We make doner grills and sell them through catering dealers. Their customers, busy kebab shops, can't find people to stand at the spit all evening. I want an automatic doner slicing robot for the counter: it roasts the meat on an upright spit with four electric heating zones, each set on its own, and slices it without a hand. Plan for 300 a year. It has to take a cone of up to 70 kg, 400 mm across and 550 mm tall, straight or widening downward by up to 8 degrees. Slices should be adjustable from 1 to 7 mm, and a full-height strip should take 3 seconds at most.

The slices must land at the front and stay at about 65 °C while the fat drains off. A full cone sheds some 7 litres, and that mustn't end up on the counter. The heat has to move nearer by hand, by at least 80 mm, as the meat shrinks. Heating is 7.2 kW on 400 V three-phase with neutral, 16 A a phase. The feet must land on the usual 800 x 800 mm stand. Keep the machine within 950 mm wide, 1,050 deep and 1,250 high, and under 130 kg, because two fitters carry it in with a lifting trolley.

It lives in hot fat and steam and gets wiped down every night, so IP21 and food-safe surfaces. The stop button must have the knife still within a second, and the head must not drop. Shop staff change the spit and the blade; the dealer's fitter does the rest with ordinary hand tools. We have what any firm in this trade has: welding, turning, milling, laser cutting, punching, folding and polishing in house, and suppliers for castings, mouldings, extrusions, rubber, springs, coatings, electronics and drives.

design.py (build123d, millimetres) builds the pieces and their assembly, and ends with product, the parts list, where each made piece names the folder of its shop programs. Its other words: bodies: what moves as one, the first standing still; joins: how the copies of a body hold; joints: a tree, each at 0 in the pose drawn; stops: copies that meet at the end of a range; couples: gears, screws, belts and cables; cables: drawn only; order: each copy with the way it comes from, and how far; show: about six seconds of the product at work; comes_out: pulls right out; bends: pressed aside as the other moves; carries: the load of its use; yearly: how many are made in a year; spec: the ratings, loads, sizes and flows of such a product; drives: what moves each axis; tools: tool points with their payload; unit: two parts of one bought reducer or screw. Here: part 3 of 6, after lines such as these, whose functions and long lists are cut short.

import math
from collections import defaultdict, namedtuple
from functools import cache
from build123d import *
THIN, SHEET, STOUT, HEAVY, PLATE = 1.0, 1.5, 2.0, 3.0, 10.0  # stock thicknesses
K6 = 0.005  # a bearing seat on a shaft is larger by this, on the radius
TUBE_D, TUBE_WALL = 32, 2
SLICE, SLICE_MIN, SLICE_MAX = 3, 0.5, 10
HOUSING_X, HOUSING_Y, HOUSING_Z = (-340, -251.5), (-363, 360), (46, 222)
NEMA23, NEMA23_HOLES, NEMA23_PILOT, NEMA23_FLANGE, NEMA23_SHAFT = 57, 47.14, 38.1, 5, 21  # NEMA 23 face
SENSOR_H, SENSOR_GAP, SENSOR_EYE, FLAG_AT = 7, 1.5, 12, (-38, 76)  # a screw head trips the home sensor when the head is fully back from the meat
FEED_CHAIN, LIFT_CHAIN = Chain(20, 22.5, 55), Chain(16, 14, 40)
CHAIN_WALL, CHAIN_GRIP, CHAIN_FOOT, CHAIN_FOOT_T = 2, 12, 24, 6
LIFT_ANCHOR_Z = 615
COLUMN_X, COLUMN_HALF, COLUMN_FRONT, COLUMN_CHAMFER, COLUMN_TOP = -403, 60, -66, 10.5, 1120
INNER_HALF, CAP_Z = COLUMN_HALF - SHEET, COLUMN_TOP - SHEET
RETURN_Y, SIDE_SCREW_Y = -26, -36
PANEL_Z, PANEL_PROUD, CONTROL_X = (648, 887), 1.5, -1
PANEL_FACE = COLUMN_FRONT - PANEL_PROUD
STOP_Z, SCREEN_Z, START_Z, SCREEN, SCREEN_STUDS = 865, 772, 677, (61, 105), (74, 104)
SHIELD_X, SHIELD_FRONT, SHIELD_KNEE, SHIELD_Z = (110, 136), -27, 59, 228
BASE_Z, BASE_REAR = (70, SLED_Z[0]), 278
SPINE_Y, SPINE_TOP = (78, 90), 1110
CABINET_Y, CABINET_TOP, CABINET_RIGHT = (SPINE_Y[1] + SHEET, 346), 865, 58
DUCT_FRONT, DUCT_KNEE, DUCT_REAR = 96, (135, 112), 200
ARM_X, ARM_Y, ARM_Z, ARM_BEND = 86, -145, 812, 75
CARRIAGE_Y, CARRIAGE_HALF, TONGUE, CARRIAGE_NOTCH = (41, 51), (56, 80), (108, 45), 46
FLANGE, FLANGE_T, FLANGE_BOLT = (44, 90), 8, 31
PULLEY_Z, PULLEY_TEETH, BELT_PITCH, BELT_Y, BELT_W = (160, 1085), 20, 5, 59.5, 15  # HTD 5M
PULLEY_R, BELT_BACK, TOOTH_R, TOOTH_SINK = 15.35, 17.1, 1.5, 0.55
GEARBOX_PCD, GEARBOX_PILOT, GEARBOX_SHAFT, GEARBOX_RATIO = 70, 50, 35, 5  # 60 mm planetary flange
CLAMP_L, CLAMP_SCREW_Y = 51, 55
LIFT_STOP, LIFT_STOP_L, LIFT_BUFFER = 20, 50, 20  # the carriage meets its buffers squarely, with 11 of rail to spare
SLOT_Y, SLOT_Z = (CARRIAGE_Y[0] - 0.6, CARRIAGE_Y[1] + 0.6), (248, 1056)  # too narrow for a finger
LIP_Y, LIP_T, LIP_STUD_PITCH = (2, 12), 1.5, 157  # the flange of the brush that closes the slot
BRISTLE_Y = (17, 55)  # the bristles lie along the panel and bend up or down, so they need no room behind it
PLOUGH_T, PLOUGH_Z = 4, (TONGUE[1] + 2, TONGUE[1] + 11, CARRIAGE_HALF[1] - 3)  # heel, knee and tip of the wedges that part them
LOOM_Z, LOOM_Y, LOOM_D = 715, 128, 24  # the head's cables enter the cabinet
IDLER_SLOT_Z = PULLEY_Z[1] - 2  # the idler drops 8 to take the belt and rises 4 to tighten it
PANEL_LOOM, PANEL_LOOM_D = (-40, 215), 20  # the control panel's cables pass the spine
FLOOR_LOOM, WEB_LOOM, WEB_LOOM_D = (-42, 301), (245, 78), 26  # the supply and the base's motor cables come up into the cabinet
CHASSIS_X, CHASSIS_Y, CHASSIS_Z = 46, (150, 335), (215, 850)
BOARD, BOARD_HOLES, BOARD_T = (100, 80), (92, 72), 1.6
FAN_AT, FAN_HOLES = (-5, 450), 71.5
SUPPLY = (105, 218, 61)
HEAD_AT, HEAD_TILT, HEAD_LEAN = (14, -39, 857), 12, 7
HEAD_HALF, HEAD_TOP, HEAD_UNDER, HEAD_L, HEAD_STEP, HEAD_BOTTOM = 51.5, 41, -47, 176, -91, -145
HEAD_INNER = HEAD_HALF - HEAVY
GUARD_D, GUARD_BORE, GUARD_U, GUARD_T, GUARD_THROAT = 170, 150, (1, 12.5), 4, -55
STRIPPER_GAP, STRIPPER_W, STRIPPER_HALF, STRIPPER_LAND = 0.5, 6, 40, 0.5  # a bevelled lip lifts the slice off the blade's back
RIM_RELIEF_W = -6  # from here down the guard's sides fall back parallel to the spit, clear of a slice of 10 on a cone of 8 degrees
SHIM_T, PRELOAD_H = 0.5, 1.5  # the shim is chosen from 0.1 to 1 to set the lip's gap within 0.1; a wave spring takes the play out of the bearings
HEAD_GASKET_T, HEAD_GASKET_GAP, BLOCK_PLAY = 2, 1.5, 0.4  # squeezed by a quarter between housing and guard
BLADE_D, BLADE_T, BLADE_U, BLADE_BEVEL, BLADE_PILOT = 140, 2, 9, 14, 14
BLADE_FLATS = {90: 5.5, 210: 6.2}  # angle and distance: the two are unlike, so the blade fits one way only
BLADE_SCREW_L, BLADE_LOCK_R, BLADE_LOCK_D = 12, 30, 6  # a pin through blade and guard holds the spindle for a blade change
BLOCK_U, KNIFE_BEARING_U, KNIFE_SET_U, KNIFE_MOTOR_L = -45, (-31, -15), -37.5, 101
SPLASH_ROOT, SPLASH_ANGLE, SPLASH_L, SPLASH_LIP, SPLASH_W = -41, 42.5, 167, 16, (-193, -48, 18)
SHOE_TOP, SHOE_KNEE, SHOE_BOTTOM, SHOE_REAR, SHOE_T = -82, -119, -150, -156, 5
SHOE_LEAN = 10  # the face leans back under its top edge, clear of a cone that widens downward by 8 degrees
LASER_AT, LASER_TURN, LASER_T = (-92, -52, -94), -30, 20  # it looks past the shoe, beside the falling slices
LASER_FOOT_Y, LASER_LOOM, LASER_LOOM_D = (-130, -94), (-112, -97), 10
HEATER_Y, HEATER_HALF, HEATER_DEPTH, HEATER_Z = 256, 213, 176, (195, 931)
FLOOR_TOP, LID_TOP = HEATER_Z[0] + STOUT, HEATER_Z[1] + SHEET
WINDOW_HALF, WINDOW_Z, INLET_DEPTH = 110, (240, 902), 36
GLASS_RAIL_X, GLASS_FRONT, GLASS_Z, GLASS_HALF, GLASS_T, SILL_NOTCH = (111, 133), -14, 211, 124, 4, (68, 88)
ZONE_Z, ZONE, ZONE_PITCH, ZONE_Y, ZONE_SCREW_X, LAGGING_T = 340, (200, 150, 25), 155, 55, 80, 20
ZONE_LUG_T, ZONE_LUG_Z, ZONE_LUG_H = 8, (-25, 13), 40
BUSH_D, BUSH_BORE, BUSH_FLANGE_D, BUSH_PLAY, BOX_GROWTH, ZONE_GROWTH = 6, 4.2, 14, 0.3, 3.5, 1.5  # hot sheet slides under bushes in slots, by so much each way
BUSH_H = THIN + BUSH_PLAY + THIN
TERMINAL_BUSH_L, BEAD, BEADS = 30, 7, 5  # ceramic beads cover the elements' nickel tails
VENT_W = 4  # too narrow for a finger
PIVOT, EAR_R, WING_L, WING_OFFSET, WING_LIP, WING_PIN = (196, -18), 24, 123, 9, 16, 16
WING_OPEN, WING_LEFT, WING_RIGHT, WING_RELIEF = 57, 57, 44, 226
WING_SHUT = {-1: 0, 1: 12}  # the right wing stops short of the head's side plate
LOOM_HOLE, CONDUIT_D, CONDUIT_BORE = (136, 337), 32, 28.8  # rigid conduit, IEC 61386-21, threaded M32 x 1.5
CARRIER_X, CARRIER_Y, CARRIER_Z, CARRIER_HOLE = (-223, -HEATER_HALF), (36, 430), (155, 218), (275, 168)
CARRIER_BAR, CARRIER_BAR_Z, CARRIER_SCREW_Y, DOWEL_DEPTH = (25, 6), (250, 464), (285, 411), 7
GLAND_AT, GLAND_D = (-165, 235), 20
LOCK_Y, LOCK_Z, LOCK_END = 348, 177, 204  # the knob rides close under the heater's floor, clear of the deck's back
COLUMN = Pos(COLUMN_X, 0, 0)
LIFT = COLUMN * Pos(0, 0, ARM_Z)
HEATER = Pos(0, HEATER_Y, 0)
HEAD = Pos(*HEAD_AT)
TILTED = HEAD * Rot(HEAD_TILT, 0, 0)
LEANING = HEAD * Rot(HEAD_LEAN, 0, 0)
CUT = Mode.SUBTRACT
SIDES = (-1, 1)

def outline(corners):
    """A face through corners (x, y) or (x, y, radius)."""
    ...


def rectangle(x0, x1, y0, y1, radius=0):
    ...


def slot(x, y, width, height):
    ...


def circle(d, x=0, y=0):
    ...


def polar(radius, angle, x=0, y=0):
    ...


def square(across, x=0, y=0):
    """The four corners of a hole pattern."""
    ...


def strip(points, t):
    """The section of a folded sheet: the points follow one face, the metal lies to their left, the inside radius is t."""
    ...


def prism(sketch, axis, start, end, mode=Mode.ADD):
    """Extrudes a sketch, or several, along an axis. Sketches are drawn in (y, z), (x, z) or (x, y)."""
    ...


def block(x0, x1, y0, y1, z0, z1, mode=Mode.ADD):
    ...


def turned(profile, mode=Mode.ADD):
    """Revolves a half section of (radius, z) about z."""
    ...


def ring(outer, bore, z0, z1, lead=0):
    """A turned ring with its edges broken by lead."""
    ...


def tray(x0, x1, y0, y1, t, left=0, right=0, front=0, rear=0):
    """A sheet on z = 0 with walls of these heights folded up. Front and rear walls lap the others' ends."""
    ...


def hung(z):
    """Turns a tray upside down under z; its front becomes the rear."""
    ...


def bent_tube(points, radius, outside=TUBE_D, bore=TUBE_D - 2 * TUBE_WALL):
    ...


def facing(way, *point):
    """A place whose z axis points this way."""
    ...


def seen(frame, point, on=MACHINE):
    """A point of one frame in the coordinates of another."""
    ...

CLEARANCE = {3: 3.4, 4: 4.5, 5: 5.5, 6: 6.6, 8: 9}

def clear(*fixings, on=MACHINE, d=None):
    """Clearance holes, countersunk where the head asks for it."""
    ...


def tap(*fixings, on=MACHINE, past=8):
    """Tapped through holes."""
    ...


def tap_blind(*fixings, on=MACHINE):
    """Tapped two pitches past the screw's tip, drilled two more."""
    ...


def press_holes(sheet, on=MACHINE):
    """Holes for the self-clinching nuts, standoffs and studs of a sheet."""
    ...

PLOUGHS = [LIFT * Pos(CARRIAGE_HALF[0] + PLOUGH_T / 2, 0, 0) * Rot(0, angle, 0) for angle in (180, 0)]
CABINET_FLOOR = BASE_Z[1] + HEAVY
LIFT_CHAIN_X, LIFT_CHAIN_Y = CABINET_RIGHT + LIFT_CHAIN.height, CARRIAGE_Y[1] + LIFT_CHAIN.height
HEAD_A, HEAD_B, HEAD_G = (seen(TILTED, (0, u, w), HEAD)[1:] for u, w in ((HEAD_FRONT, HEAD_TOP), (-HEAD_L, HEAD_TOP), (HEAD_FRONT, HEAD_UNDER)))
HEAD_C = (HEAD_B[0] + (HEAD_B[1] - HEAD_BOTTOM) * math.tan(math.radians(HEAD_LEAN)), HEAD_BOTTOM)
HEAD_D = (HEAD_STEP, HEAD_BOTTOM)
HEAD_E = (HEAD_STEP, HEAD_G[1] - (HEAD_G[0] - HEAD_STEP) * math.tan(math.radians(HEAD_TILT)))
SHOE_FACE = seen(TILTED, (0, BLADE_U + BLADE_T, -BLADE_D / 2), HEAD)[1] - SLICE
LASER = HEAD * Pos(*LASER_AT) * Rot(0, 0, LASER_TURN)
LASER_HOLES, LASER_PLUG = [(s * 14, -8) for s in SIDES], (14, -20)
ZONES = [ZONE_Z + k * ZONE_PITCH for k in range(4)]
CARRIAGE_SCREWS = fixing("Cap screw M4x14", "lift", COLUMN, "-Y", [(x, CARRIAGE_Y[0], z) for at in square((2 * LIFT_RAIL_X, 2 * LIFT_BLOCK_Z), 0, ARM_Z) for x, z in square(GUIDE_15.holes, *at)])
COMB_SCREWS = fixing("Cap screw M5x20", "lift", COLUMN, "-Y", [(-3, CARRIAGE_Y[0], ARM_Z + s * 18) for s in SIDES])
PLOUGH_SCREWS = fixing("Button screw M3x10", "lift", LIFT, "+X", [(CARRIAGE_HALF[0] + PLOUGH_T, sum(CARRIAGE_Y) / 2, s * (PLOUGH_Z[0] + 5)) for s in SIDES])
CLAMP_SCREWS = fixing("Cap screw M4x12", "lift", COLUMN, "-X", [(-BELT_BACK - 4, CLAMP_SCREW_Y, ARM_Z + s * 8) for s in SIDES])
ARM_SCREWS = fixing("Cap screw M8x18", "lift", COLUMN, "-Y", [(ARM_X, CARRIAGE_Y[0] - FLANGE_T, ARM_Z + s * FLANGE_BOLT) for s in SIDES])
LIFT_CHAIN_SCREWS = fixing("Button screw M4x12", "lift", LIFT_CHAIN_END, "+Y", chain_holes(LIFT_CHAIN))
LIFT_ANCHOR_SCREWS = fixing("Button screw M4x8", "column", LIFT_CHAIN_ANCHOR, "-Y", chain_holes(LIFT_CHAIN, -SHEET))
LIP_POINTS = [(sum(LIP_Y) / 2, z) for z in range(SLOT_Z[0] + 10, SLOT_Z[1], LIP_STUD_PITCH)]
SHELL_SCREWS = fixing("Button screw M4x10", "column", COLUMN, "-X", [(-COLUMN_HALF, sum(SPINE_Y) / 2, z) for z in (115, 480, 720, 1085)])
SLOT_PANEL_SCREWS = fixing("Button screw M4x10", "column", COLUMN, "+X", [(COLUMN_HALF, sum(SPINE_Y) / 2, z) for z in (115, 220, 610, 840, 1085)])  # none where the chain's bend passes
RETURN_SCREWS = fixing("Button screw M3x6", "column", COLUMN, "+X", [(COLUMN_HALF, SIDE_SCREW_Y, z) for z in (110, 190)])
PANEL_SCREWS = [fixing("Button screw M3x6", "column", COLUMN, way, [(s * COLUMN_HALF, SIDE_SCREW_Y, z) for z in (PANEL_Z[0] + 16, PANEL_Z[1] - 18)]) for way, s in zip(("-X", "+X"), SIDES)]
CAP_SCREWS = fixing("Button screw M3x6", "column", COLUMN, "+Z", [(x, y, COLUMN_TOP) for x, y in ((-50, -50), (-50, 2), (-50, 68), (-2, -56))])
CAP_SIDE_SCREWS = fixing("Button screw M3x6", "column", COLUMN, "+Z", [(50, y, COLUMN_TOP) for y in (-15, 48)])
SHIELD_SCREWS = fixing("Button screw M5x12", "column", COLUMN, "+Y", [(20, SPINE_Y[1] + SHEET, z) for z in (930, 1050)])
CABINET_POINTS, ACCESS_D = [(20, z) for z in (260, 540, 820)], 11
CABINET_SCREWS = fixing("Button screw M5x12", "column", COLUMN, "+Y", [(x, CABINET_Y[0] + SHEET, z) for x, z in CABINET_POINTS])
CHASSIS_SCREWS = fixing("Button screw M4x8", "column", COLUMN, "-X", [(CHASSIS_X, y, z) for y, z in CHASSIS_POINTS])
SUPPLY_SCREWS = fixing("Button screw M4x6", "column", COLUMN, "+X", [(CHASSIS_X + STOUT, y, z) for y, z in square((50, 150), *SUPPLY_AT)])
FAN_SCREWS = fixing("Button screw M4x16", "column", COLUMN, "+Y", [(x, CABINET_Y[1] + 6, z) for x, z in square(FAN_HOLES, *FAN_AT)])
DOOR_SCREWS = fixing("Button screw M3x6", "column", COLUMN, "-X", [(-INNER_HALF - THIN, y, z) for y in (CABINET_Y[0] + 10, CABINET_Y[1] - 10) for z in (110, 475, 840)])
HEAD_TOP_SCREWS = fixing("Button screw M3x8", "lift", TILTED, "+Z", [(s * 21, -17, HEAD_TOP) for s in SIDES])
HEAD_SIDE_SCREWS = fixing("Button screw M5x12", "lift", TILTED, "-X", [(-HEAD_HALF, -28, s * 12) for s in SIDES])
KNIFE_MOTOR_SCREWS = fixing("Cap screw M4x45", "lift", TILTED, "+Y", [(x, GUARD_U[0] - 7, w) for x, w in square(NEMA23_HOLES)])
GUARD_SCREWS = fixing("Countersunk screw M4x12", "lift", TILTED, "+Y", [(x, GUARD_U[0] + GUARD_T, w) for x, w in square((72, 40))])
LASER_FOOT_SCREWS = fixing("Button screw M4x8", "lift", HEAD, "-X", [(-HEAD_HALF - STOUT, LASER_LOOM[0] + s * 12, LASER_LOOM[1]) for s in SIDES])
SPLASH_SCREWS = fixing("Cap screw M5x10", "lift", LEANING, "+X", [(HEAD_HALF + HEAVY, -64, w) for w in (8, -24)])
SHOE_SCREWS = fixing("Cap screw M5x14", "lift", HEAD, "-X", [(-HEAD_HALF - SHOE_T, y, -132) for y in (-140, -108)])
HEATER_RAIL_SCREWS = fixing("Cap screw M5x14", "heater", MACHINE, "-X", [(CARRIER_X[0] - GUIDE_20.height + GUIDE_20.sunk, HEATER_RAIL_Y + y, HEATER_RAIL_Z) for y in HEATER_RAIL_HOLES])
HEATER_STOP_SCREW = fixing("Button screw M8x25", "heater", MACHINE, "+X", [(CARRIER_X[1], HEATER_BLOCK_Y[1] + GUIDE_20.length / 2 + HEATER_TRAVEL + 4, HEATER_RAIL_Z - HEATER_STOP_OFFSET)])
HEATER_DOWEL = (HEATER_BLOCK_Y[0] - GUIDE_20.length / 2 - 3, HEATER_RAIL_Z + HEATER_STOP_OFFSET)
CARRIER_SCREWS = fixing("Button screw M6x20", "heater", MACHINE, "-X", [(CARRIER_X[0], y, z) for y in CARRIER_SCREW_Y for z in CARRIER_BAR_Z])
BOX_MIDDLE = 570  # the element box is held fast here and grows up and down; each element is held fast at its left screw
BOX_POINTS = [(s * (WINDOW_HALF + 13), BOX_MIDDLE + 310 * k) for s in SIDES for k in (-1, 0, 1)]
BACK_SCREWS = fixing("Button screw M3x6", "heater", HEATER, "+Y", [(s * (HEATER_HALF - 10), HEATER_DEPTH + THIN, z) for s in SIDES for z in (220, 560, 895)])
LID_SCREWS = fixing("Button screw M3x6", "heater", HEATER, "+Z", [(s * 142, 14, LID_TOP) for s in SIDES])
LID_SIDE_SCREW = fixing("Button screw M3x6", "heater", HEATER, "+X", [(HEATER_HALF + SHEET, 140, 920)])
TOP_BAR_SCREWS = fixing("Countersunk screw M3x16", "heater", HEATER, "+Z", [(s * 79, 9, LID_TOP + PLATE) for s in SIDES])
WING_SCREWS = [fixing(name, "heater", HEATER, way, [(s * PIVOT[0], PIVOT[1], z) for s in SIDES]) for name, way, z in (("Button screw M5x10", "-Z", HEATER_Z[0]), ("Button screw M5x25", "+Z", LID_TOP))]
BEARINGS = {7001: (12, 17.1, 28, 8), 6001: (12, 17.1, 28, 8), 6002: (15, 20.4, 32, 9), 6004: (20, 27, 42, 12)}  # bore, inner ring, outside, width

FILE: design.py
def make_gearbox():
    with BuildPart() as case:
        prism(rectangle(-30, 30, -30, 30, 6), "Z", -14, 0)
        prism(circle(60), "Z", -48, 0)
        prism(rectangle(-30, 30, -30, 30, 6), "Z", -66, -48)
        prism(circle(GEARBOX_PILOT - 0.03), "Z", 0, 3)
        turned([(0, 3), (7.05, 3), (7.05, -19.95), (15.05, -19.95), (15.05, -30.05), (7.05, -30.05), (7.05, -66), (0, -66)], CUT)
        prism([circle(5, x, y) for x, y in square(GEARBOX_PCD / math.sqrt(2))], "Z", -10, 0, CUT)
    return case.part


def make_gearbox_shaft():
    with BuildPart() as shaft:
        turned([(0, -30), (15, -30), (15, -20), (7, -20), (7, GEARBOX_SHAFT - 0.5), (6.5, GEARBOX_SHAFT), (0, GEARBOX_SHAFT)])
        prism(slot(0, 20, 5, 25), "X", 4, 9)  # key
    return shaft.part


def make_servo():
    with BuildPart() as servo:
        prism(outline([(x, y, 9) for x, y in ((-30, -30), (30, -30), (30, 30), (-30, 30))]), "Z", -174, -66)  # stator and brake
        prism(circle(52), "Z", -198, -174)  # encoder
        prism(circle(14.1), "Z", -170, -66, CUT)
    return servo.part


def make_servo_rotor():
    with BuildPart() as rotor:
        prism(circle(14), "Z", -169.9, -30.5)
    return rotor.part


def pulley_rim():
    """The toothed rim between two flanges, along z from 0."""
    prism(circle(2 * PULLEY_R), "Z", 0, BELT_W + 3)
    prism([circle(2 * TOOTH_R + 0.2, *polar(PULLEY_R - TOOTH_SINK, 360 * k / PULLEY_TEETH)) for k in range(PULLEY_TEETH)], "Z", 0, BELT_W + 3, CUT)
    for z in (0, BELT_W + 2):
        prism(circle(37), "Z", z, z + 1)


def make_drive_pulley():
    with BuildPart() as pulley:
        pulley_rim()
        prism(circle(26), "Z", 0, BELT_W + 13)
        prism(circle(14), "Z", 0, BELT_W + 13, CUT)
        block(0, 9.3, -2.5, 2.5, 0, BELT_W + 13, CUT)
        prism(circle(4, 0, BELT_W + 8), "X", -14, 0, CUT)
    return pulley.part


def make_idler():
    with BuildPart() as idler:
        pulley_rim()
        turned([(0, 0), (7.05, 0), (7.05, 2.95), (9.05, 2.95), (9.05, BELT_W + 0.05), (7.05, BELT_W + 0.05), (7.05, BELT_W + 3), (0, BELT_W + 3)], CUT)
    return idler.part


def make_idler_bearing():
    with BuildPart() as core:
        ring(14, 10, -0.5, BELT_W + 3.5)
        ring(18, 10, 3, BELT_W)
    return core.part


def make_idler_axle():
    """Along z from the spine's front face, toward the belt."""
    shoulder, end = SPINE_Y[0] - BELT_Y - BELT_W - 2, SPINE_Y[0] - BELT_Y + 2
    with BuildPart() as axle:
        turned([(0, -23), (4.2, -23), (5, -22.2), (5, -14.5), (3.9, -13.4), (3.9, -11.5), (6, -11.5), (6, 0), (10, 0), (10, shoulder), (4.99, shoulder), (4.99, end), (4, end), (4, end + 1.1), (4.99, end + 1.1),
                (4.99, end + 2.5), (4.5, end + 3), (0, end + 3)])
        prism(circle(5, 0, -6), "Y", -7, 7, CUT)
    return axle.part


def make_e_clip():
    with BuildPart() as clip:
        ring(16, 8, 0, 1)
        prism(outline([(3.35, -3.3), (9, -6), (9, 6), (3.35, 3.3), (0, 3.3), (0, -3.3)]), "Z", 0, 1, CUT)
    return clip.part


def belt_teeth(z0, z1):
    return [z for z in range(PULLEY_Z[0], PULLEY_Z[1] + 1, BELT_PITCH) if z0 < z < z1]


def make_belt():
    middle, span, root = sum(PULLEY_Z) / 2, PULLEY_Z[1] - PULLEY_Z[0], PULLEY_R - TOOTH_SINK
    teeth = [(s * root, z) for s in SIDES for z in belt_teeth(*PULLEY_Z)]
    teeth += [polar(root, s * 360 * k / PULLEY_TEETH, 0, z) for s, z in zip(SIDES, PULLEY_Z) for k in range(PULLEY_TEETH // 2 + 1)]
    with BuildSketch() as section:
        add(slot(0, middle, 2 * BELT_BACK, span + 2 * BELT_BACK))
        add(slot(0, middle, 2 * PULLEY_R, span + 2 * PULLEY_R), mode=CUT)
        with Locations(*teeth):
            Circle(TOOTH_R)
    with BuildPart() as belt:
        prism(section.sketch.faces(), "Y", BELT_Y, BELT_Y + BELT_W)
    return belt.part


def make_lift_carriage():
    (w, h), (reach, neck), notch = CARRIAGE_HALF, TONGUE, LIFT_STOP / 2 + SENSOR_H + SENSOR_GAP
    with BuildPart() as carriage:
        prism(outline([(-w, -h, 3), (w, -h, 3), (w, -neck, 2), (reach, -neck, 12), (reach, neck, 12), (w, neck, 2), (w, h, 3), (-w, h, 3)]), "Y", *CARRIAGE_Y)
        prism([rectangle(-notch, notch, s * CARRIAGE_NOTCH, s * (h + 5), 2) for s in SIDES], "Y", *CARRIAGE_Y, CUT)
        prism(circle(LOOM_D, ARM_X, 0), "Y", *CARRIAGE_Y, CUT)
        clear(CARRIAGE_SCREWS, COMB_SCREWS, on=LIFT)
        tap(ARM_SCREWS, LIFT_CHAIN_SCREWS, on=LIFT)
        tap_blind(PLOUGH_SCREWS, on=LIFT)
    return carriage.part


def make_plough():
    """Above the tongue, about the carriage's edge; turned over, it serves below."""
    (front, rear), (heel, knee, tip) = CARRIAGE_Y, PLOUGH_Z
    with BuildPart() as plough:
        prism(outline([(front, heel, 2), (rear, heel), (rear, tip, 0.5), (rear - 1.5, tip, 0.5), (front, knee, 8)]), "X", -PLOUGH_T / 2, PLOUGH_T / 2)
        clear(PLOUGH_SCREWS, on=PLOUGHS[1])
    return plough.part


COMB_TEETH, COMB_FLOOR = [z - ARM_Z for z in belt_teeth(ARM_Z - CLAMP_L / 2, ARM_Z + CLAMP_L / 2)], -13.2

def make_belt_comb():
    half, rear = CLAMP_L / 2, BELT_Y + BELT_W
    with BuildPart() as comb:
        prism(outline([(-BELT_BACK, CARRIAGE_Y[1]), (8, CARRIAGE_Y[1]), (8, rear + 1), (-PULLEY_R, rear + 1), (-PULLEY_R, BELT_Y - 0.5), (-BELT_BACK, BELT_Y - 0.5)]), "Z", -half, half)
        prism([rectangle(BELT_Y - TOOTH_R, rear + 5, z - TOOTH_R, z + TOOTH_R, TOOTH_R) for z in COMB_TEETH], "X", -BELT_BACK, COMB_FLOOR, CUT)
        tap_blind(COMB_SCREWS, CLAMP_SCREWS, on=LIFT)
    return comb.part


def make_belt_clamp():
    with BuildPart() as clamp:
        prism(rectangle(CARRIAGE_Y[1], BELT_Y + BELT_W + 1, -CLAMP_L / 2, CLAMP_L / 2, 1), "X", -BELT_BACK - 4, -BELT_BACK)
        clear(CLAMP_SCREWS, on=LIFT)
    return clamp.part


def make_column_shell():
    left, right, front, bottom = -COLUMN_HALF, INNER_HALF, COLUMN_FRONT, BASE_Z[1] + 0.5
    with BuildPart() as shell:
        prism(strip([(left, SPINE_Y[1]), (left, front), (right - COLUMN_CHAMFER, front), (right, front + COLUMN_CHAMFER), (right, RETURN_Y)], SHEET), "Z", bottom, CAP_Z - 2 * SHEET)
        prism(strip([(left + 16, CAP_Z), (left, CAP_Z), (left, CAP_Z - 20)], SHEET), "Y", front + 8, SPINE_Y[0] - 2)  # ledges for the cap
        prism(strip([(front + 16, CAP_Z), (front, CAP_Z), (front, CAP_Z - 20)], SHEET), "X", left + 20, right - 20)
        prism(outline([(left, front), (right, front), (right, RETURN_Y), (0, RETURN_Y), (0, front + 20), (left, front + 20)]), "Z", *PANEL_Z, CUT)
        clear(SHELL_SCREWS, PANEL_SCREWS[0], on=COLUMN)
        press_holes("Column shell", COLUMN)
    return shell.part


def make_control_panel():
    left, right = -INNER_HALF, INNER_HALF
    with BuildPart() as panel:
        prism(strip([(left, RETURN_Y), (left, PANEL_FACE), (right - COLUMN_CHAMFER + 1, PANEL_FACE), (right, PANEL_FACE + COLUMN_CHAMFER - 1), (right, RETURN_Y)], SHEET), "Z", PANEL_Z[0] + 0.3, PANEL_Z[1] - 0.3)
        window = rectangle(CONTROL_X - SCREEN[0] / 2, CONTROL_X + SCREEN[0] / 2, SCREEN_Z - SCREEN[1] / 2, SCREEN_Z + SCREEN[1] / 2, 1)
        prism([window, circle(22.3, CONTROL_X, STOP_Z), circle(16.2, CONTROL_X, START_Z)], "Y", PANEL_FACE, PANEL_FACE + SHEET, CUT)  # IEC 60947-5-1 holes
        press_holes("Control panel", COLUMN)
    return panel.part


def make_slot_panel():
    with BuildPart() as panel:
        block(INNER_HALF, COLUMN_HALF, COLUMN_FRONT + 13, SPINE_Y[1], BASE_Z[1] + 0.5, CAP_Z - 2 * SHEET)
        prism(strip([(COLUMN_HALF, CAP_Z - 20), (COLUMN_HALF, CAP_Z), (COLUMN_HALF - 16, CAP_Z)], SHEET), "Y", RETURN_Y + 3, SPINE_Y[0] - 2)
        prism(rectangle(*SLOT_Y, *SLOT_Z, 4), "X", INNER_HALF, COLUMN_HALF, CUT)
        clear(SLOT_PANEL_SCREWS, RETURN_SCREWS, PANEL_SCREWS[1], on=COLUMN)
        press_holes("Slot panel", COLUMN)
    return panel.part


def make_slot_brush():
    (root, tip), face, (_, knee, nose), edge = BRISTLE_Y, INNER_HALF - LIP_T, PLOUGH_Z, CARRIAGE_Y[0]
    half = [(edge, knee), (CARRIAGE_Y[1] - 1.5, nose), (tip, nose + 10)]
    with BuildPart() as brush:
        block(face, INNER_HALF, LIP_Y[0], tip, *SLOT_Z)
        block(face - 2, INNER_HALF, LIP_Y[1] + 0.5, root, *SLOT_Z)  # the channel that holds the bristles
        prism([circle(CLEARANCE[3], y, z) for y, z in LIP_POINTS], "X", face, INNER_HALF, CUT)
        prism(Pos(-0.3, ARM_Z) * outline(half + [(tip + 1, nose + 10), (tip + 1, -nose - 10)] + [(y, -z) for y, z in half[::-1]]), "X", face, INNER_HALF, CUT)  # the bristles lean away from the ploughs and the tongue
    return brush.part


def make_lip_strip():
    face = INNER_HALF - LIP_T
    with BuildPart() as bar:
        prism(rectangle(*LIP_Y, *SLOT_Z, 2), "X", face - SHEET, face)
        prism([circle(CLEARANCE[3], y, z) for y, z in LIP_POINTS], "X", face - SHEET, face, CUT)
    return bar.part


SHIELD_REAR = [(SHIELD_X[1], SHIELD_KNEE), (SHIELD_X[1] + SHIELD_KNEE - CABINET_Y[0], CABINET_Y[0])]


def make_shield():
    inner, outer = SHIELD_X
    with BuildPart() as shield:
        prism(strip([(inner, SHIELD_FRONT + 14), (inner, SHIELD_FRONT), (outer, SHIELD_FRONT), *SHIELD_REAR, (-INNER_HALF, CABINET_Y[0])], SHEET), "Z", SHIELD_Z, CAP_Z)
        reach, top = LIFT_CHAIN.d / 2 + CHAIN_WALL + 3, LIFT_ANCHOR_Z - 25
        prism([rectangle(LIFT_CHAIN_X - reach, LIFT_CHAIN_X + reach, SHIELD_Z - 10, top, 6), slot(0, IDLER_SLOT_Z, 28, 40)], "Y", SPINE_Y[1], CABINET_Y[0], CUT)  # the chain's bend and the idler's nut
        clear(SHIELD_SCREWS, CABINET_SCREWS, on=COLUMN)
    return shield.part


def make_column_cap():
    left, front = -COLUMN_HALF, COLUMN_FRONT
    with BuildPart() as cap:
        prism(outline([(left, front, 3), (INNER_HALF - COLUMN_CHAMFER, front, 3), (COLUMN_HALF, front + COLUMN_CHAMFER + 1.5, 3), (COLUMN_HALF, SHIELD_FRONT, 2), (SHIELD_X[1], SHIELD_FRONT, 3),
                       (*SHIELD_REAR[0], 3), (*SHIELD_REAR[1], 3), (left, CABINET_Y[0], 3)]), "Z", CAP_Z, COLUMN_TOP)
        prism(slot(51, 21, 5, 24), "Z", CAP_Z, COLUMN_TOP, CUT)
        clear(CAP_SCREWS, CAP_SIDE_SCREWS, on=COLUMN)
    return cap.part


def make_screen_case():
    """Behind the panel, along z from its inner face."""
    with BuildPart() as case:
        prism(rectangle(-42, 42, -58, 58, 3), "Z", 0, 3)
        prism(rectangle(-31, 31, -56, 56, 3), "Z", 3, 24)
        prism([circle(CLEARANCE[3], x, y) for x, y in square(SCREEN_STUDS)], "Z", 0, 3, CUT)
    return case.part


def make_screen_glass():
    w, h = SCREEN[0] / 2 - 2, SCREEN[1] / 2 - 2
    with BuildPart() as glass:
        prism(rectangle(-w, w, -h, h), "Z", -1, 0)
    return glass.part


def make_stop_collar():
    """Out of the panel along z from its face."""
    with BuildPart() as collar:
        turned([(0, -14), (11, -14), (11, 0), (15, 0), (15, 3), (14, 3), (14, 4.5), (15, 4.5), (15, 9), (13.5, 9), (13, 14), (8.05, 14), (8.05, -6), (0, -6)])
    return collar.part


def make_stop_mushroom():
    with BuildPart() as mushroom:
        turned([(0, -1), (8, -1), (8, 19), (13, 19), (14.5, 26), (14.5, 37), (15.5, 38), (15.5, 42, 2), (0, 43)])
    return mushroom.part


def make_contact_block(d, across, depth):
    with BuildPart() as contacts:
        prism(rectangle(-across / 2, across / 2, -across / 2, across / 2, across / 3), "Z", -depth, 0)
        prism(circle(d), "Z", -14, 0, CUT)
    return contacts.part


def make_start_button():
    with BuildPart() as button:
        turned([(0, -14), (8, -14), (8, 0), (9.5, 0), (9.5, 1), (8, 2), (6.5, 2), (6.5, 1.5), (6, 1.5), (6, 2.5), (0, 3)])
    return button.part


# ---------------------------------------------------------------- cabinet

CABINET_RIM = CABINET_TOP - SHEET


def make_cabinet():
    (front, rear), left, right = CABINET_Y, -INNER_HALF, CABINET_RIGHT
    with BuildPart() as cabinet:
        prism(strip([(left, front + 17), (left, front), (right, front), (right, rear), (left, rear), (left, rear - 17)], SHEET), "Z", CABINET_FLOOR, CABINET_RIM)
        prism([rectangle(-33, 33, PULLEY_Z[0] - 33, PULLEY_Z[0] + 33, 4), circle(PANEL_LOOM_D + 4, *PANEL_LOOM)], "Y", front, front + SHEET, CUT)
        prism(circle(LOOM_D, LOOM_Y, LOOM_Z), "X", right - SHEET, right, CUT)
        prism([slot(FAN_AT[0], FAN_AT[1] + 10 * k, 2 * math.sqrt(36 ** 2 - (10 * k) ** 2) // 2 * 2, 6) for k in range(-3, 4)], "Y", rear - SHEET, rear, CUT)
        prism([circle(ACCESS_D, x, z) for x, z in CABINET_POINTS], "Y", rear - SHEET, rear, CUT)  # a straight driver reaches the front wall's screws
        clear(CABINET_SCREWS, LIFT_ANCHOR_SCREWS, FAN_SCREWS, on=COLUMN)
        press_holes("Cabinet", COLUMN)
    return cabinet.part


def make_blanking_plug():
    r = ACCESS_D / 2
    with BuildPart() as plug:
        turned([(0, 0), (r - 1.5, 0), (r - 1.5, -5), (r - 0.5, -5), (r, -4), (r, 0), (r + 2, 0), (r + 1.5, 1.5), (0, 1.5)])
    return plug.part


def make_cabinet_floor():
    with BuildPart() as floor:
        prism(rectangle(-INNER_HALF, CABINET_RIGHT, *CABINET_Y, 2 * SHEET), "Z", BASE_Z[1], CABINET_FLOOR)
        prism(circle(LOOM_D, *FLOOR_LOOM), "Z", BASE_Z[1], CABINET_FLOOR, CUT)
        press_holes("Cabinet floor", COLUMN)
    return floor.part


def make_cable_duct():
    with BuildPart() as duct:
        prism(strip([(SHIELD_REAR[1][0] - 8, DUCT_FRONT), (DUCT_KNEE[0], DUCT_FRONT), DUCT_KNEE, (CABINET_RIGHT + 1.2, DUCT_REAR)], SHEET), "Z", SHIELD_Z - 2, CABINET_RIM)
    return duct.part


def make_cabinet_lid():
    (front, rear), left = CABINET_Y, -INNER_HALF
    with BuildPart() as lid:
        prism(outline([(left, front + 0.5, 3), (SHIELD_REAR[1][0], front + 0.5), (SHIELD_REAR[1][0], DUCT_FRONT), (DUCT_KNEE[0], DUCT_FRONT, 3), (*DUCT_KNEE, 3), (CABINET_RIGHT, DUCT_REAR + 1.4, 3),
                       (CABINET_RIGHT, rear, 3), (left, rear, 3)]), "Z", CABINET_RIM, CABINET_TOP)
    return lid.part


def make_cabinet_door():
    with BuildPart() as door:
        prism(rectangle(CABINET_Y[0] + 2, CABINET_Y[1] - 2, BASE_Z[1] + 1, CABINET_TOP, 3), "X", -INNER_HALF - THIN, -INNER_HALF)
        prism([slot(sum(CABINET_Y) / 2 + s * 45, 740 + 12 * k, 70, 4) for s in SIDES for k in range(7)], "X", -COLUMN_HALF, -INNER_HALF, CUT)  # air outlet
        clear(DOOR_SCREWS, on=COLUMN)
    return door.part


def make_mounting_plate():
    with BuildPart() as plate:
        prism(rectangle(*CHASSIS_Y, *CHASSIS_Z, 4), "X", CHASSIS_X, CHASSIS_X + STOUT)
        clear(CHASSIS_SCREWS, SUPPLY_SCREWS, on=COLUMN)
        press_holes("Mounting plate", COLUMN)
    return plate.part


def on_chassis(y, z, lift=0):
    """x along the machine's y, y down, z out of the mounting plate."""
    return COLUMN * facing("-X", CHASSIS_X - lift, y, z)


DIN_L = CHASSIS_Y[1] - CHASSIS_Y[0]


def make_din_rail():  # EN 60715, 35 x 7.5
    half = [(12.5, 1), (12.5, 7.5), (17.5, 7.5), (17.5, 6.5), (13.5, 6.5), (13.5, 0)]
    with BuildPart() as rail:
        prism(outline(half + [(-y, z) for y, z in half[::-1]]), "X", -DIN_L / 2, DIN_L / 2)
        prism([circle(CLEARANCE[4], s * (DIN_L / 2 - 9), 0) for s in SIDES], "Z", 0, 1, CUT)
    return rail.part


def make_din_unit(width, height, depth):
    """Switchgear with a stepped front, clipped behind the rail's lips."""
    half = [(16.9, 5), (height / 2, 5), (height / 2, 0.7 * depth), (0.28 * height, 0.7 * depth), (0.28 * height, depth), (0, depth), (0, 7.5), (17.5, 7.5), (17.5, 6.5), (16.9, 6.5)]
    with BuildPart() as unit:
        for s in SIDES:
            prism(outline([(s * y, z) for y, z in half]), "X", -width / 2, width / 2)
    return unit.part


def make_drive_supply():
    w, h, depth = SUPPLY
    with BuildPart() as supply:
        block(-w / 2, w / 2, -h / 2, h / 2, 0, depth)
        block(5 - w / 2, w / 2 - 5, h / 2 - 16, h / 2, 16, depth, CUT)  # terminals
        prism([circle(4, x, y) for x, y in square((50, 150))], "Z", 0, 8, CUT)
    return supply.part


def make_driver():
    with BuildPart() as driver:
        block(-17, 17, -61, 61, 0, 3)
        block(-17, 17, -50, 50, 3, 70)
        block(-5, 5, -44, 44, 70, 78)  # plugs
        prism([rectangle(-17, -11, y - 2, y + 2) for y in range(-40, 41, 10)], "Z", 3, 70, CUT)  # fins
        prism([circle(CLEARANCE[4], 0, s * 56) for s in SIDES], "Z", 0, 3, CUT)
    return driver.part


def make_controller_board():
    with BuildPart() as board:
        prism(rectangle(-BOARD[0] / 2, BOARD[0] / 2, -BOARD[1] / 2, BOARD[1] / 2), "Z", 0, BOARD_T)
        prism([circle(3.2, x, y) for x, y in square(BOARD_HOLES)], "Z", 0, BOARD_T, CUT)
    return board.part


def make_fan():
    with BuildPart() as fan:
        prism(rectangle(-40, 40, -40, 40, 4), "Z", 0, 25)
        prism([circle(76)] + [circle(4, x, y) for x, y in square(FAN_HOLES)], "Z", 0, 25, CUT)
        prism(circle(32), "Z", 0, 23)
        prism([Rot(0, 0, 360 * k / 7) * rectangle(10, 39, -4, 4) for k in range(7)], "Z", 0, 3)
    return fan.part


def make_fan_filter():
    with BuildPart() as grille:
        prism(rectangle(-43, 43, -43, 43, 5), "Z", 0, 6)
        prism([slot(0, 8 * k, 58, 5) for k in range(-4, 5)] + [circle(CLEARANCE[4], x, y) for x, y in square(FAN_HOLES)], "Z", 0, 6, CUT)
    return grille.part


# ---------------------------------------------------------------- arm and cutter head

ARM_PATH = [(ARM_X, CARRIAGE_Y[0] - FLANGE_T, 0), (ARM_X, ARM_Y, 0), (HEAD_AT[0] - HEAD_INNER - COLUMN_X, ARM_Y, 0)]
HEAD_SIDE = [HEAD_A, (*HEAD_B, 2 * STOUT), HEAD_C, (*HEAD_D, 2 * STOUT), (*HEAD_E, STOUT), HEAD_G]
KNIFE = TILTED * facing("+Y", 0, 0, 0) * Rot(0, 0, 180)  # z along the spindle, y up
SEAT_FLOOR, SPINDLE_CLIP = KNIFE_BEARING_U[0] - SHIM_T, KNIFE_BEARING_U[0] - PRELOAD_H


def make_arm():
    with BuildPart() as arm:
        bent_tube(ARM_PATH, ARM_BEND)
    return arm.part


def make_arm_flange():
    with BuildPart() as flange:
        prism(slot(ARM_X, 0, *FLANGE), "Y", CARRIAGE_Y[0] - FLANGE_T, CARRIAGE_Y[0])
        prism(circle(TUBE_D - 2 * TUBE_WALL, ARM_X, 0), "Y", CARRIAGE_Y[0] - FLANGE_T, CARRIAGE_Y[0], CUT)
        clear(ARM_SCREWS, on=LIFT)
    return flange.part


def make_left_cheek():
    with BuildPart() as cheek:
        prism(outline(HEAD_SIDE), "X", -HEAD_HALF, -HEAD_INNER)
        prism(circle(TUBE_D + 0.3, ARM_Y - HEAD_AT[1], ARM_Z - HEAD_AT[2]), "X", -HEAD_HALF, -HEAD_INNER, CUT)
        prism(circle(LASER_LOOM_D, *LASER_LOOM), "X", -HEAD_HALF, -HEAD_INNER, CUT)
        clear(HEAD_SIDE_SCREWS, on=HEAD)
        press_holes("Left cheek", HEAD)
    return cheek.part


def make_right_cheek():
    with BuildPart() as cheek:
        prism(outline(HEAD_SIDE), "X", HEAD_INNER, HEAD_HALF)
        press_holes("Right cheek", HEAD)
    return cheek.part


def make_head_hood():
    with BuildPart() as hood:
        prism(strip([HEAD_A, HEAD_B, HEAD_C], STOUT), "X", -HEAD_INNER, HEAD_INNER)
        clear(HEAD_TOP_SCREWS, on=HEAD)
        press_holes("Head hood", HEAD)
    return hood.part


def make_head_belly():
    """Welded to hood and cheeks all round. The motor's heat leaves through the spindle block and the housing."""
    with BuildPart() as belly:
        prism(strip([(HEAD_C[0] + STOUT, HEAD_BOTTOM), HEAD_D, HEAD_E, HEAD_G], STOUT), "X", -HEAD_INNER, HEAD_INNER)
    return belly.part


def make_head_gasket():
    """A frame round the spindle block, along z from the housing's front edge."""
    with BuildPart() as gasket:
        prism(rectangle(-HEAD_HALF - 0.5, HEAD_HALF + 0.5, HEAD_UNDER - 1, HEAD_TOP + 1, 1), "Z", 0, HEAD_GASKET_T)
        prism(rectangle(-HEAD_INNER, HEAD_INNER, HEAD_UNDER + STOUT, HEAD_TOP - STOUT), "Z", 0, HEAD_GASKET_T, CUT)
    return gasket.part


def make_laser_bracket():
    """A roof over the laser, which keeps the blade's spray off its window."""
    wall, under, (rear, front) = -HEAD_HALF, LASER_AT[2] + LASER_T / 2, LASER_FOOT_Y
    eaves = [(*seen(LASER, (x, y, 0), HEAD)[:2], 4) for x, y in ((23, 22), (-23, 22), (-23, -16))]
    with BuildPart() as bracket:
        prism(strip([(wall, LASER_LOOM[1] - 11), (wall, under + STOUT), (wall - 20, under + STOUT)], STOUT), "Y", rear, front)
        prism(outline([(wall - 20, rear), (wall - 10, rear), (wall - 10, front), *eaves]), "Z", under, under + STOUT)
        prism(circle(LASER_LOOM_D, *LASER_LOOM), "X", wall - STOUT, wall, CUT)
        clear(LASER_FOOT_SCREWS, on=HEAD)
        press_holes("Laser bracket", HEAD)
    return bracket.part


def make_laser():
    with BuildPart() as laser:
        prism(rectangle(-20, 20, -13, 14.5, 2), "Z", -LASER_T / 2, LASER_T / 2)
        prism([circle(3.2, x, y) for x, y in LASER_HOLES], "Z", -LASER_T / 2, LASER_T / 2, CUT)
        prism(slot(0, 0, 24, 12), "Y", 14, 14.5, CUT)  # glass window
        prism(circle(9), "Y", -20, -13)
        prism(circle(10, LASER_PLUG[1], 0), "X", -6, LASER_PLUG[0])  # angled M8 plug
    return laser.part


def make_spindle_block():
    front, seat = GUARD_U[0], BEARINGS[6002][2]
    with BuildPart() as housing:
        block(-HEAD_INNER, HEAD_INNER - BLOCK_PLAY, BLOCK_U, front, HEAD_UNDER + STOUT + BLOCK_PLAY, HEAD_TOP - STOUT)
        prism(circle(25), "Y", BLOCK_U, front, CUT)  # the motor's pilot
        prism(circle(seat), "Y", SEAT_FLOOR, front, CUT)  # H7, for 6002 bearings and the seal
        add(facing("+Y", 0, front - 0.5, 0) * Solid.make_cone(seat / 2, seat / 2 + 0.5, 0.5), mode=CUT)
        prism([circle(8, x, w) for x, w in square(NEMA23_HOLES)], "Y", front - 7, front, CUT)
        prism(circle(6, 0, KNIFE_SET_U), "Z", 0, HEAD_TOP, CUT)  # the key reaches the spindle's set screw
        clear(KNIFE_MOTOR_SCREWS, on=TILTED)
        tap_blind(HEAD_TOP_SCREWS, HEAD_SIDE_SCREWS, GUARD_SCREWS, on=TILTED)
    return housing.part


def make_bearing_shim():
    with BuildPart() as shim:
        ring(31.8, 26, 0, SHIM_T)
    return shim.part


def make_preload_spring():
    """Drawn at its fitted height."""
    with BuildPart() as spring:
        ring(20, 15.3, 0, PRELOAD_H)
    return spring.part


def make_bearing_spacer():
    with BuildPart() as spacer:
        ring(31.9, 27, 0, KNIFE_BEARING_U[1] - KNIFE_BEARING_U[0] - BEARINGS[6002][3], 0.3)
    return spacer.part


SPINDLE_END, SPINDLE_NOSE, SPINDLE_SHOULDER = BLOCK_U + 3, BLADE_U + BLADE_T - 0.2, KNIFE_BEARING_U[1] + BEARINGS[6002][3]
SPINDLE_THREAD = BLADE_SCREW_L + 3


def blade_flats(play=0):
    """What the flats take off the pilot."""
    return [Rot(0, 0, angle) * rectangle(reach - play, BLADE_PILOT, -6, 6) for angle, reach in BLADE_FLATS.items()]


def make_spindle():
    end, nose, clip, pilot = SPINDLE_END, SPINDLE_NOSE, SPINDLE_CLIP, BLADE_PILOT / 2 - 0.05
    seat, floor, step = BEARINGS[6002][0] / 2 + K6, nose - SPINDLE_THREAD, KNIFE_BEARING_U[1] - 2
    tail = seat - 3 * K6  # g6: the rear bearing slides under its spring
    with BuildPart() as spindle:
        turned([(4, end), (7, end), (tail, end + 0.5), (tail, clip - 1.1), (7.15, clip - 1.1), (7.15, clip), (tail, clip), (tail, step), (seat, step + 1), (seat, SPINDLE_SHOULDER),
                (10, SPINDLE_SHOULDER), (11, SPINDLE_SHOULDER + 1.5), (11, BLADE_U), (pilot, BLADE_U), (pilot, nose), (4, nose), (4, floor), (3.4, floor), (3.4, floor - 3), (0, floor - 5), (0, end + 23.3), (4, end + 21)])
        prism(blade_flats(0.05), "Z", BLADE_U, nose, CUT)
        prism(circle(4, 0, KNIFE_SET_U), "Y", 0, 8, CUT)
    return spindle.part


GUARD_FLOOR, STRIPPER_U = GUARD_U[0] + GUARD_T, BLADE_U - STRIPPER_GAP
POCKET_R, POCKET_CHORD, POCKET_CORNER = GUARD_BORE / 2 - 1, GUARD_THROAT + STRIPPER_W, 9
RAMP = STRIPPER_U - STRIPPER_LAND - GUARD_U[0]


def guard_pocket(r=POCKET_R):
    """The room behind the blade. It drains past both ends of the lip."""
    with BuildSketch() as pocket:
        Circle(r)
        add(rectangle(-r, r, -r, POCKET_CHORD), mode=CUT)
        fillet(pocket.vertices().group_by(Axis.Y)[0], POCKET_CORNER + 0.5)
    return pocket.face()


def guard_disc():
    """The guard as it leaves the lathe."""
    (back, front), r = GUARD_U, GUARD_D / 2
    with BuildPart() as disc:
        turned([(12, back), (r - 1, back), (r, back + 1), (r, front - 1), (r - 1, front), (GUARD_BORE / 2, front), (GUARD_BORE / 2, STRIPPER_U, 0.5), (-POCKET_CHORD - 1, STRIPPER_U),
                (-POCKET_CHORD - 1, GUARD_FLOOR), (12, GUARD_FLOOR)])
    return disc.part


def make_blade_guard():
    (back, front), r = GUARD_U, GUARD_D / 2
    with BuildPart() as guard:
        add(guard_disc())
        prism(guard_pocket(), "Z", GUARD_FLOOR, front, CUT)
        prism(outline([(-r, back), (GUARD_THROAT + RAMP, back), (GUARD_THROAT, back + RAMP), (GUARD_THROAT, front), (-r, front)]), "X", -r, r, CUT)  # the slice passes here
        for x in (-r, STRIPPER_HALF):
            prism(outline([(RIM_RELIEF_W, front), (-r, front), (-r, front - (r + RIM_RELIEF_W) * math.tan(math.radians(HEAD_TILT)))]), "X", x, x + r - STRIPPER_HALF, CUT)
        prism(circle(BLADE_LOCK_D, 0, BLADE_LOCK_R), "Z", back, front, CUT)
        clear(GUARD_SCREWS, on=KNIFE)
    return guard.part


def make_blade():
    r = BLADE_D / 2
    with BuildPart() as blade:
        turned([(0, 0), (r - BLADE_T / math.tan(math.radians(BLADE_BEVEL)), 0), (r, BLADE_T), (0, BLADE_T)])
        prism(circle(BLADE_PILOT) - blade_flats(), "Z", 0, BLADE_T, CUT)
        prism([circle(BLADE_LOCK_D, 0, s * BLADE_LOCK_R) for s in SIDES], "Z", 0, BLADE_T, CUT)
    return blade.part


def make_blade_screw():
    with BuildPart() as screw:
        turned([(0, -BLADE_SCREW_L), (3.2, -BLADE_SCREW_L), (4, 0.8 - BLADE_SCREW_L), (4, -3.2), (3, -2.2), (3, 0), (10, 0), (10, 1.2), (8.5, 2.7), (0, 2.7)])
        block(-11, 11, -1, 1, 1.5, 2.7, CUT)
    return screw.part


def make_side_plate():
    bottom, notch, top = SPLASH_W
    root = (HEAD_HALF + HEAVY, SPLASH_ROOT)
    tip = polar(SPLASH_L, SPLASH_ANGLE, *root)
    with BuildPart() as plate:
        prism(strip([(root[0], -74), root, tip, polar(SPLASH_LIP, SPLASH_ANGLE + 30, *tip)], HEAVY), "Z", bottom, top)
        corner = outline([(-60, bottom - 1), (-60, notch), (19, notch, 2), (19, bottom, 8), (30, bottom), (30, bottom - 1)])
        add(Pos(*root) * Rot(0, 0, SPLASH_ANGLE) * Solid.extrude(Plane.XZ.offset(40) * corner, (0, 50, 0)), mode=CUT)
        fillet(plate.edges().filter_by(GeomType.LINE).filter_by(lambda edge: edge.length < HEAVY + 0.1).sort_by(Axis.X)[-2:], 7)
        clear(SPLASH_SCREWS, on=LEANING)
    return plate.part


def make_shoe():
    left, knee, bottom, root = -HEAD_HALF - SHOE_T, SHOE_KNEE - SHOE_TOP, SHOE_BOTTOM - SHOE_TOP, -3 * SHOE_T
    leaning = Pos(0, SHOE_FACE, SHOE_TOP) * Rot(-SHOE_LEAN, 0, 0)
    with BuildPart() as face:
        prism(strip([(0, 0), (left, 0), (left, root)], SHOE_T), "Z", bottom, knee + 6)
        prism(outline([(-44, bottom), (48, bottom, 5), (48, knee - 2, 5), (11, 0, 5), (-11, 0, 5), (-44, knee + 6)]), "Y", -SHOE_T, 0)
    with BuildPart() as shoe:
        add(leaning * face.part)
        prism(outline([*[seen(leaning, (0, root, z))[1:] for z in (bottom, knee + 6)], (SHOE_REAR, SHOE_KNEE + 6), (SHOE_REAR, SHOE_BOTTOM)]), "X", left, left + SHOE_T)
        for place in SHOE_SCREWS.places:
            _, y, z = seen(place, (0, 0, 0), HEAD)
            prism(slot(y + (SLICE_MAX + SLICE_MIN) / 2 - SLICE, z, SLICE_MAX - SLICE_MIN + 5.2, 5.2), "X", left, left + SHOE_T, CUT)
    return shoe.part


# ---------------------------------------------------------------- heater

def make_heater_carrier():
    (front, rear), (bottom, top) = CARRIER_Y, CARRIER_Z
    with BuildPart() as carrier:
        prism(outline([(front, bottom), (rear, bottom, 4), (rear, 480, 10), (270, 480, 10), (270, top, 8), (front, top)]), "X", *CARRIER_X)
        prism(rectangle(320, 378, 235, 448, 15), "X", *CARRIER_X, CUT)
        prism([circle(8, LOCK_Y, LOCK_Z), circle(CLEARANCE[6], *CARRIER_HOLE)], "X", *CARRIER_X, CUT)
        add(facing("+X", CARRIER_X[0], *HEATER_DOWEL) * Solid.revolve(Plane.XZ * outline([(0, 0), (3, 0), (3, DOWEL_DEPTH), (0, DOWEL_DEPTH + 1.8)]), 360, Axis.Z), mode=CUT)
        clear(CARRIER_SCREWS)
        tap(HEATER_STOP_SCREW)
        tap_blind(HEATER_RAIL_SCREWS)
    return carrier.part


def make_carrier_bar():
    """Inside the heater's wall, it leads the pull of the carrier's screws to the corners."""
    (w, t), wall = CARRIER_BAR, SHEET - HEATER_HALF
    with BuildPart() as bar:
        block(wall, wall + t, 4, HEATER_DEPTH - 4, -w / 2, w / 2)
        tap(CARRIER_SCREWS, on=HEATER * Pos(0, 0, CARRIER_BAR_Z[0]))
    return bar.part


def make_carrier_cover():
    (front, rear), (bottom, top) = CARRIER_Y, CARRIER_Z
    with BuildPart() as cover:
        prism(strip([(rear, top), (front, top), (front, bottom)], SHEET), "X", HOUSING_X[1] + 1, CARRIER_X[0])
    return cover.part


def make_dowel():
    with BuildPart() as dowel:
        turned([(1.8, 0), (2.5, 0), (3, 1.2), (3, 18.8), (2.5, 20), (1.8, 20)])
        block(-4, 0, -0.2, 0.2, 0, 20, CUT)
    return dowel.part


LOCK_L, LOCK_THREAD = LOCK_END - HOUSING_X[1], (50, 20)


def make_lock_rod():
    with BuildPart() as rod:
        turned([(0, 0), (3.4, 0), (4, 0.6), (4, LOCK_L - 0.6), (3.4, LOCK_L), (0, LOCK_L)])
    return rod.part


def make_lock_knob():
    with BuildPart() as knob:
        turned([(4, -12), (8, -12), (8, -4), (15, -2, 2), (15, 10, 4), (0, 10), (0, 0), (4, 0)])
        prism([circle(8, *polar(17, 60 * k)) for k in range(6)], "Z", -5, 10, CUT)
    return knob.part

def make_lock_bracket():
    x, y = LOCK_END - 18, LOCK_Y - HEATER_Y
    with BuildPart() as bracket:
        prism(strip([(x, LOCK_Z - 10), (x, HEATER_Z[0]), (x - 24, HEATER_Z[0])], STOUT), "Y", y - 12, y + 12)
        prism(circle(8.4, y, LOCK_Z), "X", x - STOUT, x, CUT)
    return bracket.part


def make_heater_case():
    half, depth, top = HEATER_HALF, HEATER_DEPTH, HEATER_Z[1]
    with BuildPart() as case:
        prism(strip([(17 - half, depth), (-half, depth), (-half, 0), (half, 0), (half, depth), (half - 17, depth)], SHEET), "Z", FLOOR_TOP, top - 2 * SHEET)
        prism(strip([(28, top), (0, top), (0, top - 20)], SHEET), "X", 8 - half, half - 8)  # ledge for the lid
        prism([rectangle(-WINDOW_HALF, WINDOW_HALF, *WINDOW_Z, 3), rectangle(-GLASS_RAIL_X[1], GLASS_RAIL_X[1], 0, GLASS_Z - STOUT)], "Y", 0, SHEET, CUT)
        prism([circle(CONDUIT_D + 1, *LOOM_HOLE), circle(10, LOOM_HOLE[0] + 7, 229)], "X", half - SHEET, half, CUT)
        clear(CARRIER_SCREWS, on=HEATER)
        press_holes("Heater case", HEATER)
    return case.part


def make_heater_floor():
    with BuildPart() as floor:
        prism(rectangle(-HEATER_HALF, HEATER_HALF, 0, HEATER_DEPTH, 3), "Z", HEATER_Z[0], FLOOR_TOP)
        prism([slot(s * PIVOT[0], PIVOT[1] + 20, 24, 64) for s in SIDES], "Z", HEATER_Z[0], FLOOR_TOP)  # ears for the wings
        prism(rectangle(-GLASS_RAIL_X[1], GLASS_RAIL_X[1], -INLET_DEPTH, INLET_DEPTH, 3), "Z", HEATER_Z[0], FLOOR_TOP, CUT)
        prism([slot(x, 125, VENT_W, 80) for x in range(-130, 41, 10)], "Z", HEATER_Z[0], FLOOR_TOP, CUT)  # air inlet
        clear(WING_SCREWS[0], on=HEATER, d=5.2)
        press_holes("Heater floor", HEATER)
    return floor.part


def make_inlet_baffle():
    """It walls the floor's notch off from the wiring."""
    half, height = GLASS_RAIL_X[1] + SHEET, GLASS_Z - STOUT + SHEET - FLOOR_TOP
    with BuildPart() as baffle:
        add(hung(FLOOR_TOP + height) * tray(-half, half, -INLET_DEPTH - SHEET, -SHEET, SHEET, left=height, right=height, front=height))
    return baffle.part


def make_heater_lid():
    right, depth = HEATER_HALF + SHEET, HEATER_DEPTH + THIN + SHEET + 0.5
    left = -right - 1.5  # the lid is screwed at its right side and has play at its left
    with BuildPart() as lid:
        add(hung(LID_TOP) * tray(left, right, -depth, -4, SHEET, left=20, right=20, front=20))
        block(left + 2 * SHEET, right - 2 * SHEET, 0, 4, HEATER_Z[1], LID_TOP)
        prism([circle(2 * EAR_R, s * PIVOT[0], PIVOT[1]) for s in SIDES], "Z", HEATER_Z[1], LID_TOP)
        block(left - 20, left + 2 * SHEET, 0, 4, HEATER_Z[1], LID_TOP, CUT)
        block(right - 2 * SHEET, right + 20, 0, 4, HEATER_Z[1], LID_TOP, CUT)
        with BuildSketch(Plane.XY.offset(HEATER_Z[1])):
            for s in SIDES:  # the wings' stop pins run in these
                SlotArc(Edge.make_three_point_arc(*[polar(WING_PIN, s * angle - 90, s * PIVOT[0], PIVOT[1]) for angle in (WING_SHUT[s], WING_OPEN / 2, WING_OPEN)]), 5.2)
        extrude(amount=SHEET, mode=CUT)
        clear(LID_SCREWS, TOP_BAR_SCREWS, LID_SIDE_SCREW, on=HEATER)
        clear(WING_SCREWS[1], on=HEATER, d=5.2)
    return lid.part


def make_heater_back():
    with BuildPart() as back:
        prism(rectangle(2 - HEATER_HALF, HEATER_HALF - 2, FLOOR_TOP, HEATER_Z[1] - 4, 3), "Y", HEATER_DEPTH, HEATER_DEPTH + THIN)
        prism([slot(95 * i, z + 12 * k, 70, VENT_W) for i in (-1, 0, 1) for z in (280, 540, 800) for k in range(9)] + [circle(GLAND_D + 0.2, *GLAND_AT)], "Y", HEATER_DEPTH, HEATER_DEPTH + THIN, CUT)
        clear(BACK_SCREWS, on=HEATER)
    return back.part


ZONE_LEADS, TAIL_END = (-20, 20), ZONE_Y + TERMINAL_BUSH_L + BEADS * BEAD


def make_element_box():
    half, bottom, top = WINDOW_HALF + 3, WINDOW_Z[0] - 3, WINDOW_Z[1] + 3
    with BuildPart() as box:
        prism(strip([(-half - 19, SHEET), (THIN - half, SHEET), (THIN - half, ZONE_Y), (half - THIN, ZONE_Y), (half - THIN, SHEET), (half + 19, SHEET)], THIN), "Z", bottom + 2 * THIN, top - 2 * THIN)
        prism(strip([(SHEET + 3, bottom), (ZONE_Y + THIN, bottom), (ZONE_Y + THIN, top), (SHEET + 3, top)], THIN), "X", 2 * THIN - half, half - 2 * THIN)
        prism([circle(14, x, z) for z in ZONES for x in ZONE_LEADS], "Y", ZONE_Y, ZONE_Y + THIN, CUT)
        prism([circle(CLEARANCE[4], x, z) if z == BOX_MIDDLE else slot(x, z, BUSH_D + 1.5, BUSH_D + 2 * BOX_GROWTH) for x, z in BOX_POINTS], "Y", SHEET, SHEET + THIN, CUT)
        prism([circle(CLEARANCE[4], -ZONE_SCREW_X, z) for z in ZONES], "Y", ZONE_Y, ZONE_Y + THIN, CUT)
        prism([slot(ZONE_SCREW_X, z, BUSH_D + 2 * ZONE_GROWTH, BUSH_D + 0.4) for z in ZONES], "Y", ZONE_Y, ZONE_Y + THIN, CUT)
    return box.part


def make_slide_bush():
    """Its neck is longer than the element box is thick."""
    bore, neck, flange = BUSH_BORE / 2, BUSH_D / 2, BUSH_FLANGE_D / 2
    with BuildPart() as bush:
        turned([(bore, 0), (neck, 0), (neck, BUSH_H - THIN), (flange, BUSH_H - THIN), (flange, BUSH_H), (bore, BUSH_H)])
    return bush.part


def make_lagging():
    """A tray round the element box's back, sides, top and bottom."""
    half, bottom, top, back = WINDOW_HALF + 3, WINDOW_Z[0] - 3, WINDOW_Z[1] + 3, ZONE_Y + THIN
    with BuildPart() as board:
        block(-half - LAGGING_T, half + LAGGING_T, 8.5, back + LAGGING_T, bottom - LAGGING_T, top + LAGGING_T)
        block(-half - ZONE_GROWTH, half + ZONE_GROWTH, 0, back, bottom - BOX_GROWTH, top + BOX_GROWTH, CUT)
        prism([circle(16, x, z) for z in ZONES for x in ZONE_LEADS], "Y", back, back + LAGGING_T, CUT)
        prism([circle(d, s * ZONE_SCREW_X, z) for z in ZONES for s, d in zip(SIDES, (13, BUSH_FLANGE_D + 5))], "Y", back, back + LAGGING_T, CUT)
    return board.part


def make_lagging_sleeve():
    with BuildPart() as sleeve:
        ring(8, CLEARANCE[4], -THIN - LAGGING_T, 0)
        ring(24, CLEARANCE[4], -THIN, 0)
    return sleeve.part


COIL_ROWS = [17 * k for k in range(-4, 5)]


def make_element_carrier():
    """Along z from the element box, toward the glass."""
    w, h, t = ZONE
    with BuildPart() as carrier:
        prism(rectangle(-w / 2, w / 2, -h / 2, h / 2, 3), "Z", 0, t)
        block(8 - w / 2, w / 2 - 8, -h, h, t - 8, t, CUT)
        prism([rectangle(s * w / 2, s * (w / 2 + ZONE_LUG_T), *ZONE_LUG_Z, 2) for s in SIDES], "Z", 0, ZONE_LUG_H)
        prism([circle(10, x, 0) for x in ZONE_LEADS], "Z", -TERMINAL_BUSH_L, 0)  # terminal bushes
        prism([circle(BEAD - 2, x, 0) for x in ZONE_LEADS], "Z", ZONE_Y - TAIL_END, 0)
        for k in range(BEADS):
            prism([circle(BEAD, x, 0) for x in ZONE_LEADS], "Z", -TERMINAL_BUSH_L - (k + 1) * BEAD, -TERMINAL_BUSH_L - k * BEAD - 1)
        prism([circle(4, s * ZONE_SCREW_X, 0) for s in SIDES], "Z", 0, 12, CUT)
    return carrier.part


def make_element_coil():
    w, _, t = ZONE
    with BuildPart() as coil:
        prism([circle(5, y, t - 5.5) for y in COIL_ROWS], "X", 8 - w / 2, w / 2 - 8)
        for k, (a, b) in enumerate(zip(COIL_ROWS, COIL_ROWS[1:])):
            x = (w / 2 - 11) * (-1) ** k
            block(x - 1, x + 1, a, b, t - 6.5, t - 4.5)
    return coil.part


def make_terminal_block():
    with BuildPart() as terminals:
        block(-36, 36, -10, 10, 0, 4)
        prism(rectangle(-10, 10, -4, 20, 3) & rectangle(-10, 10, 0, 20), "X", -24, 24)  # the cover over its screws
        prism([circle(CLEARANCE[4], s * 30, 0) for s in SIDES], "Z", 0, 4, CUT)
    return terminals.part
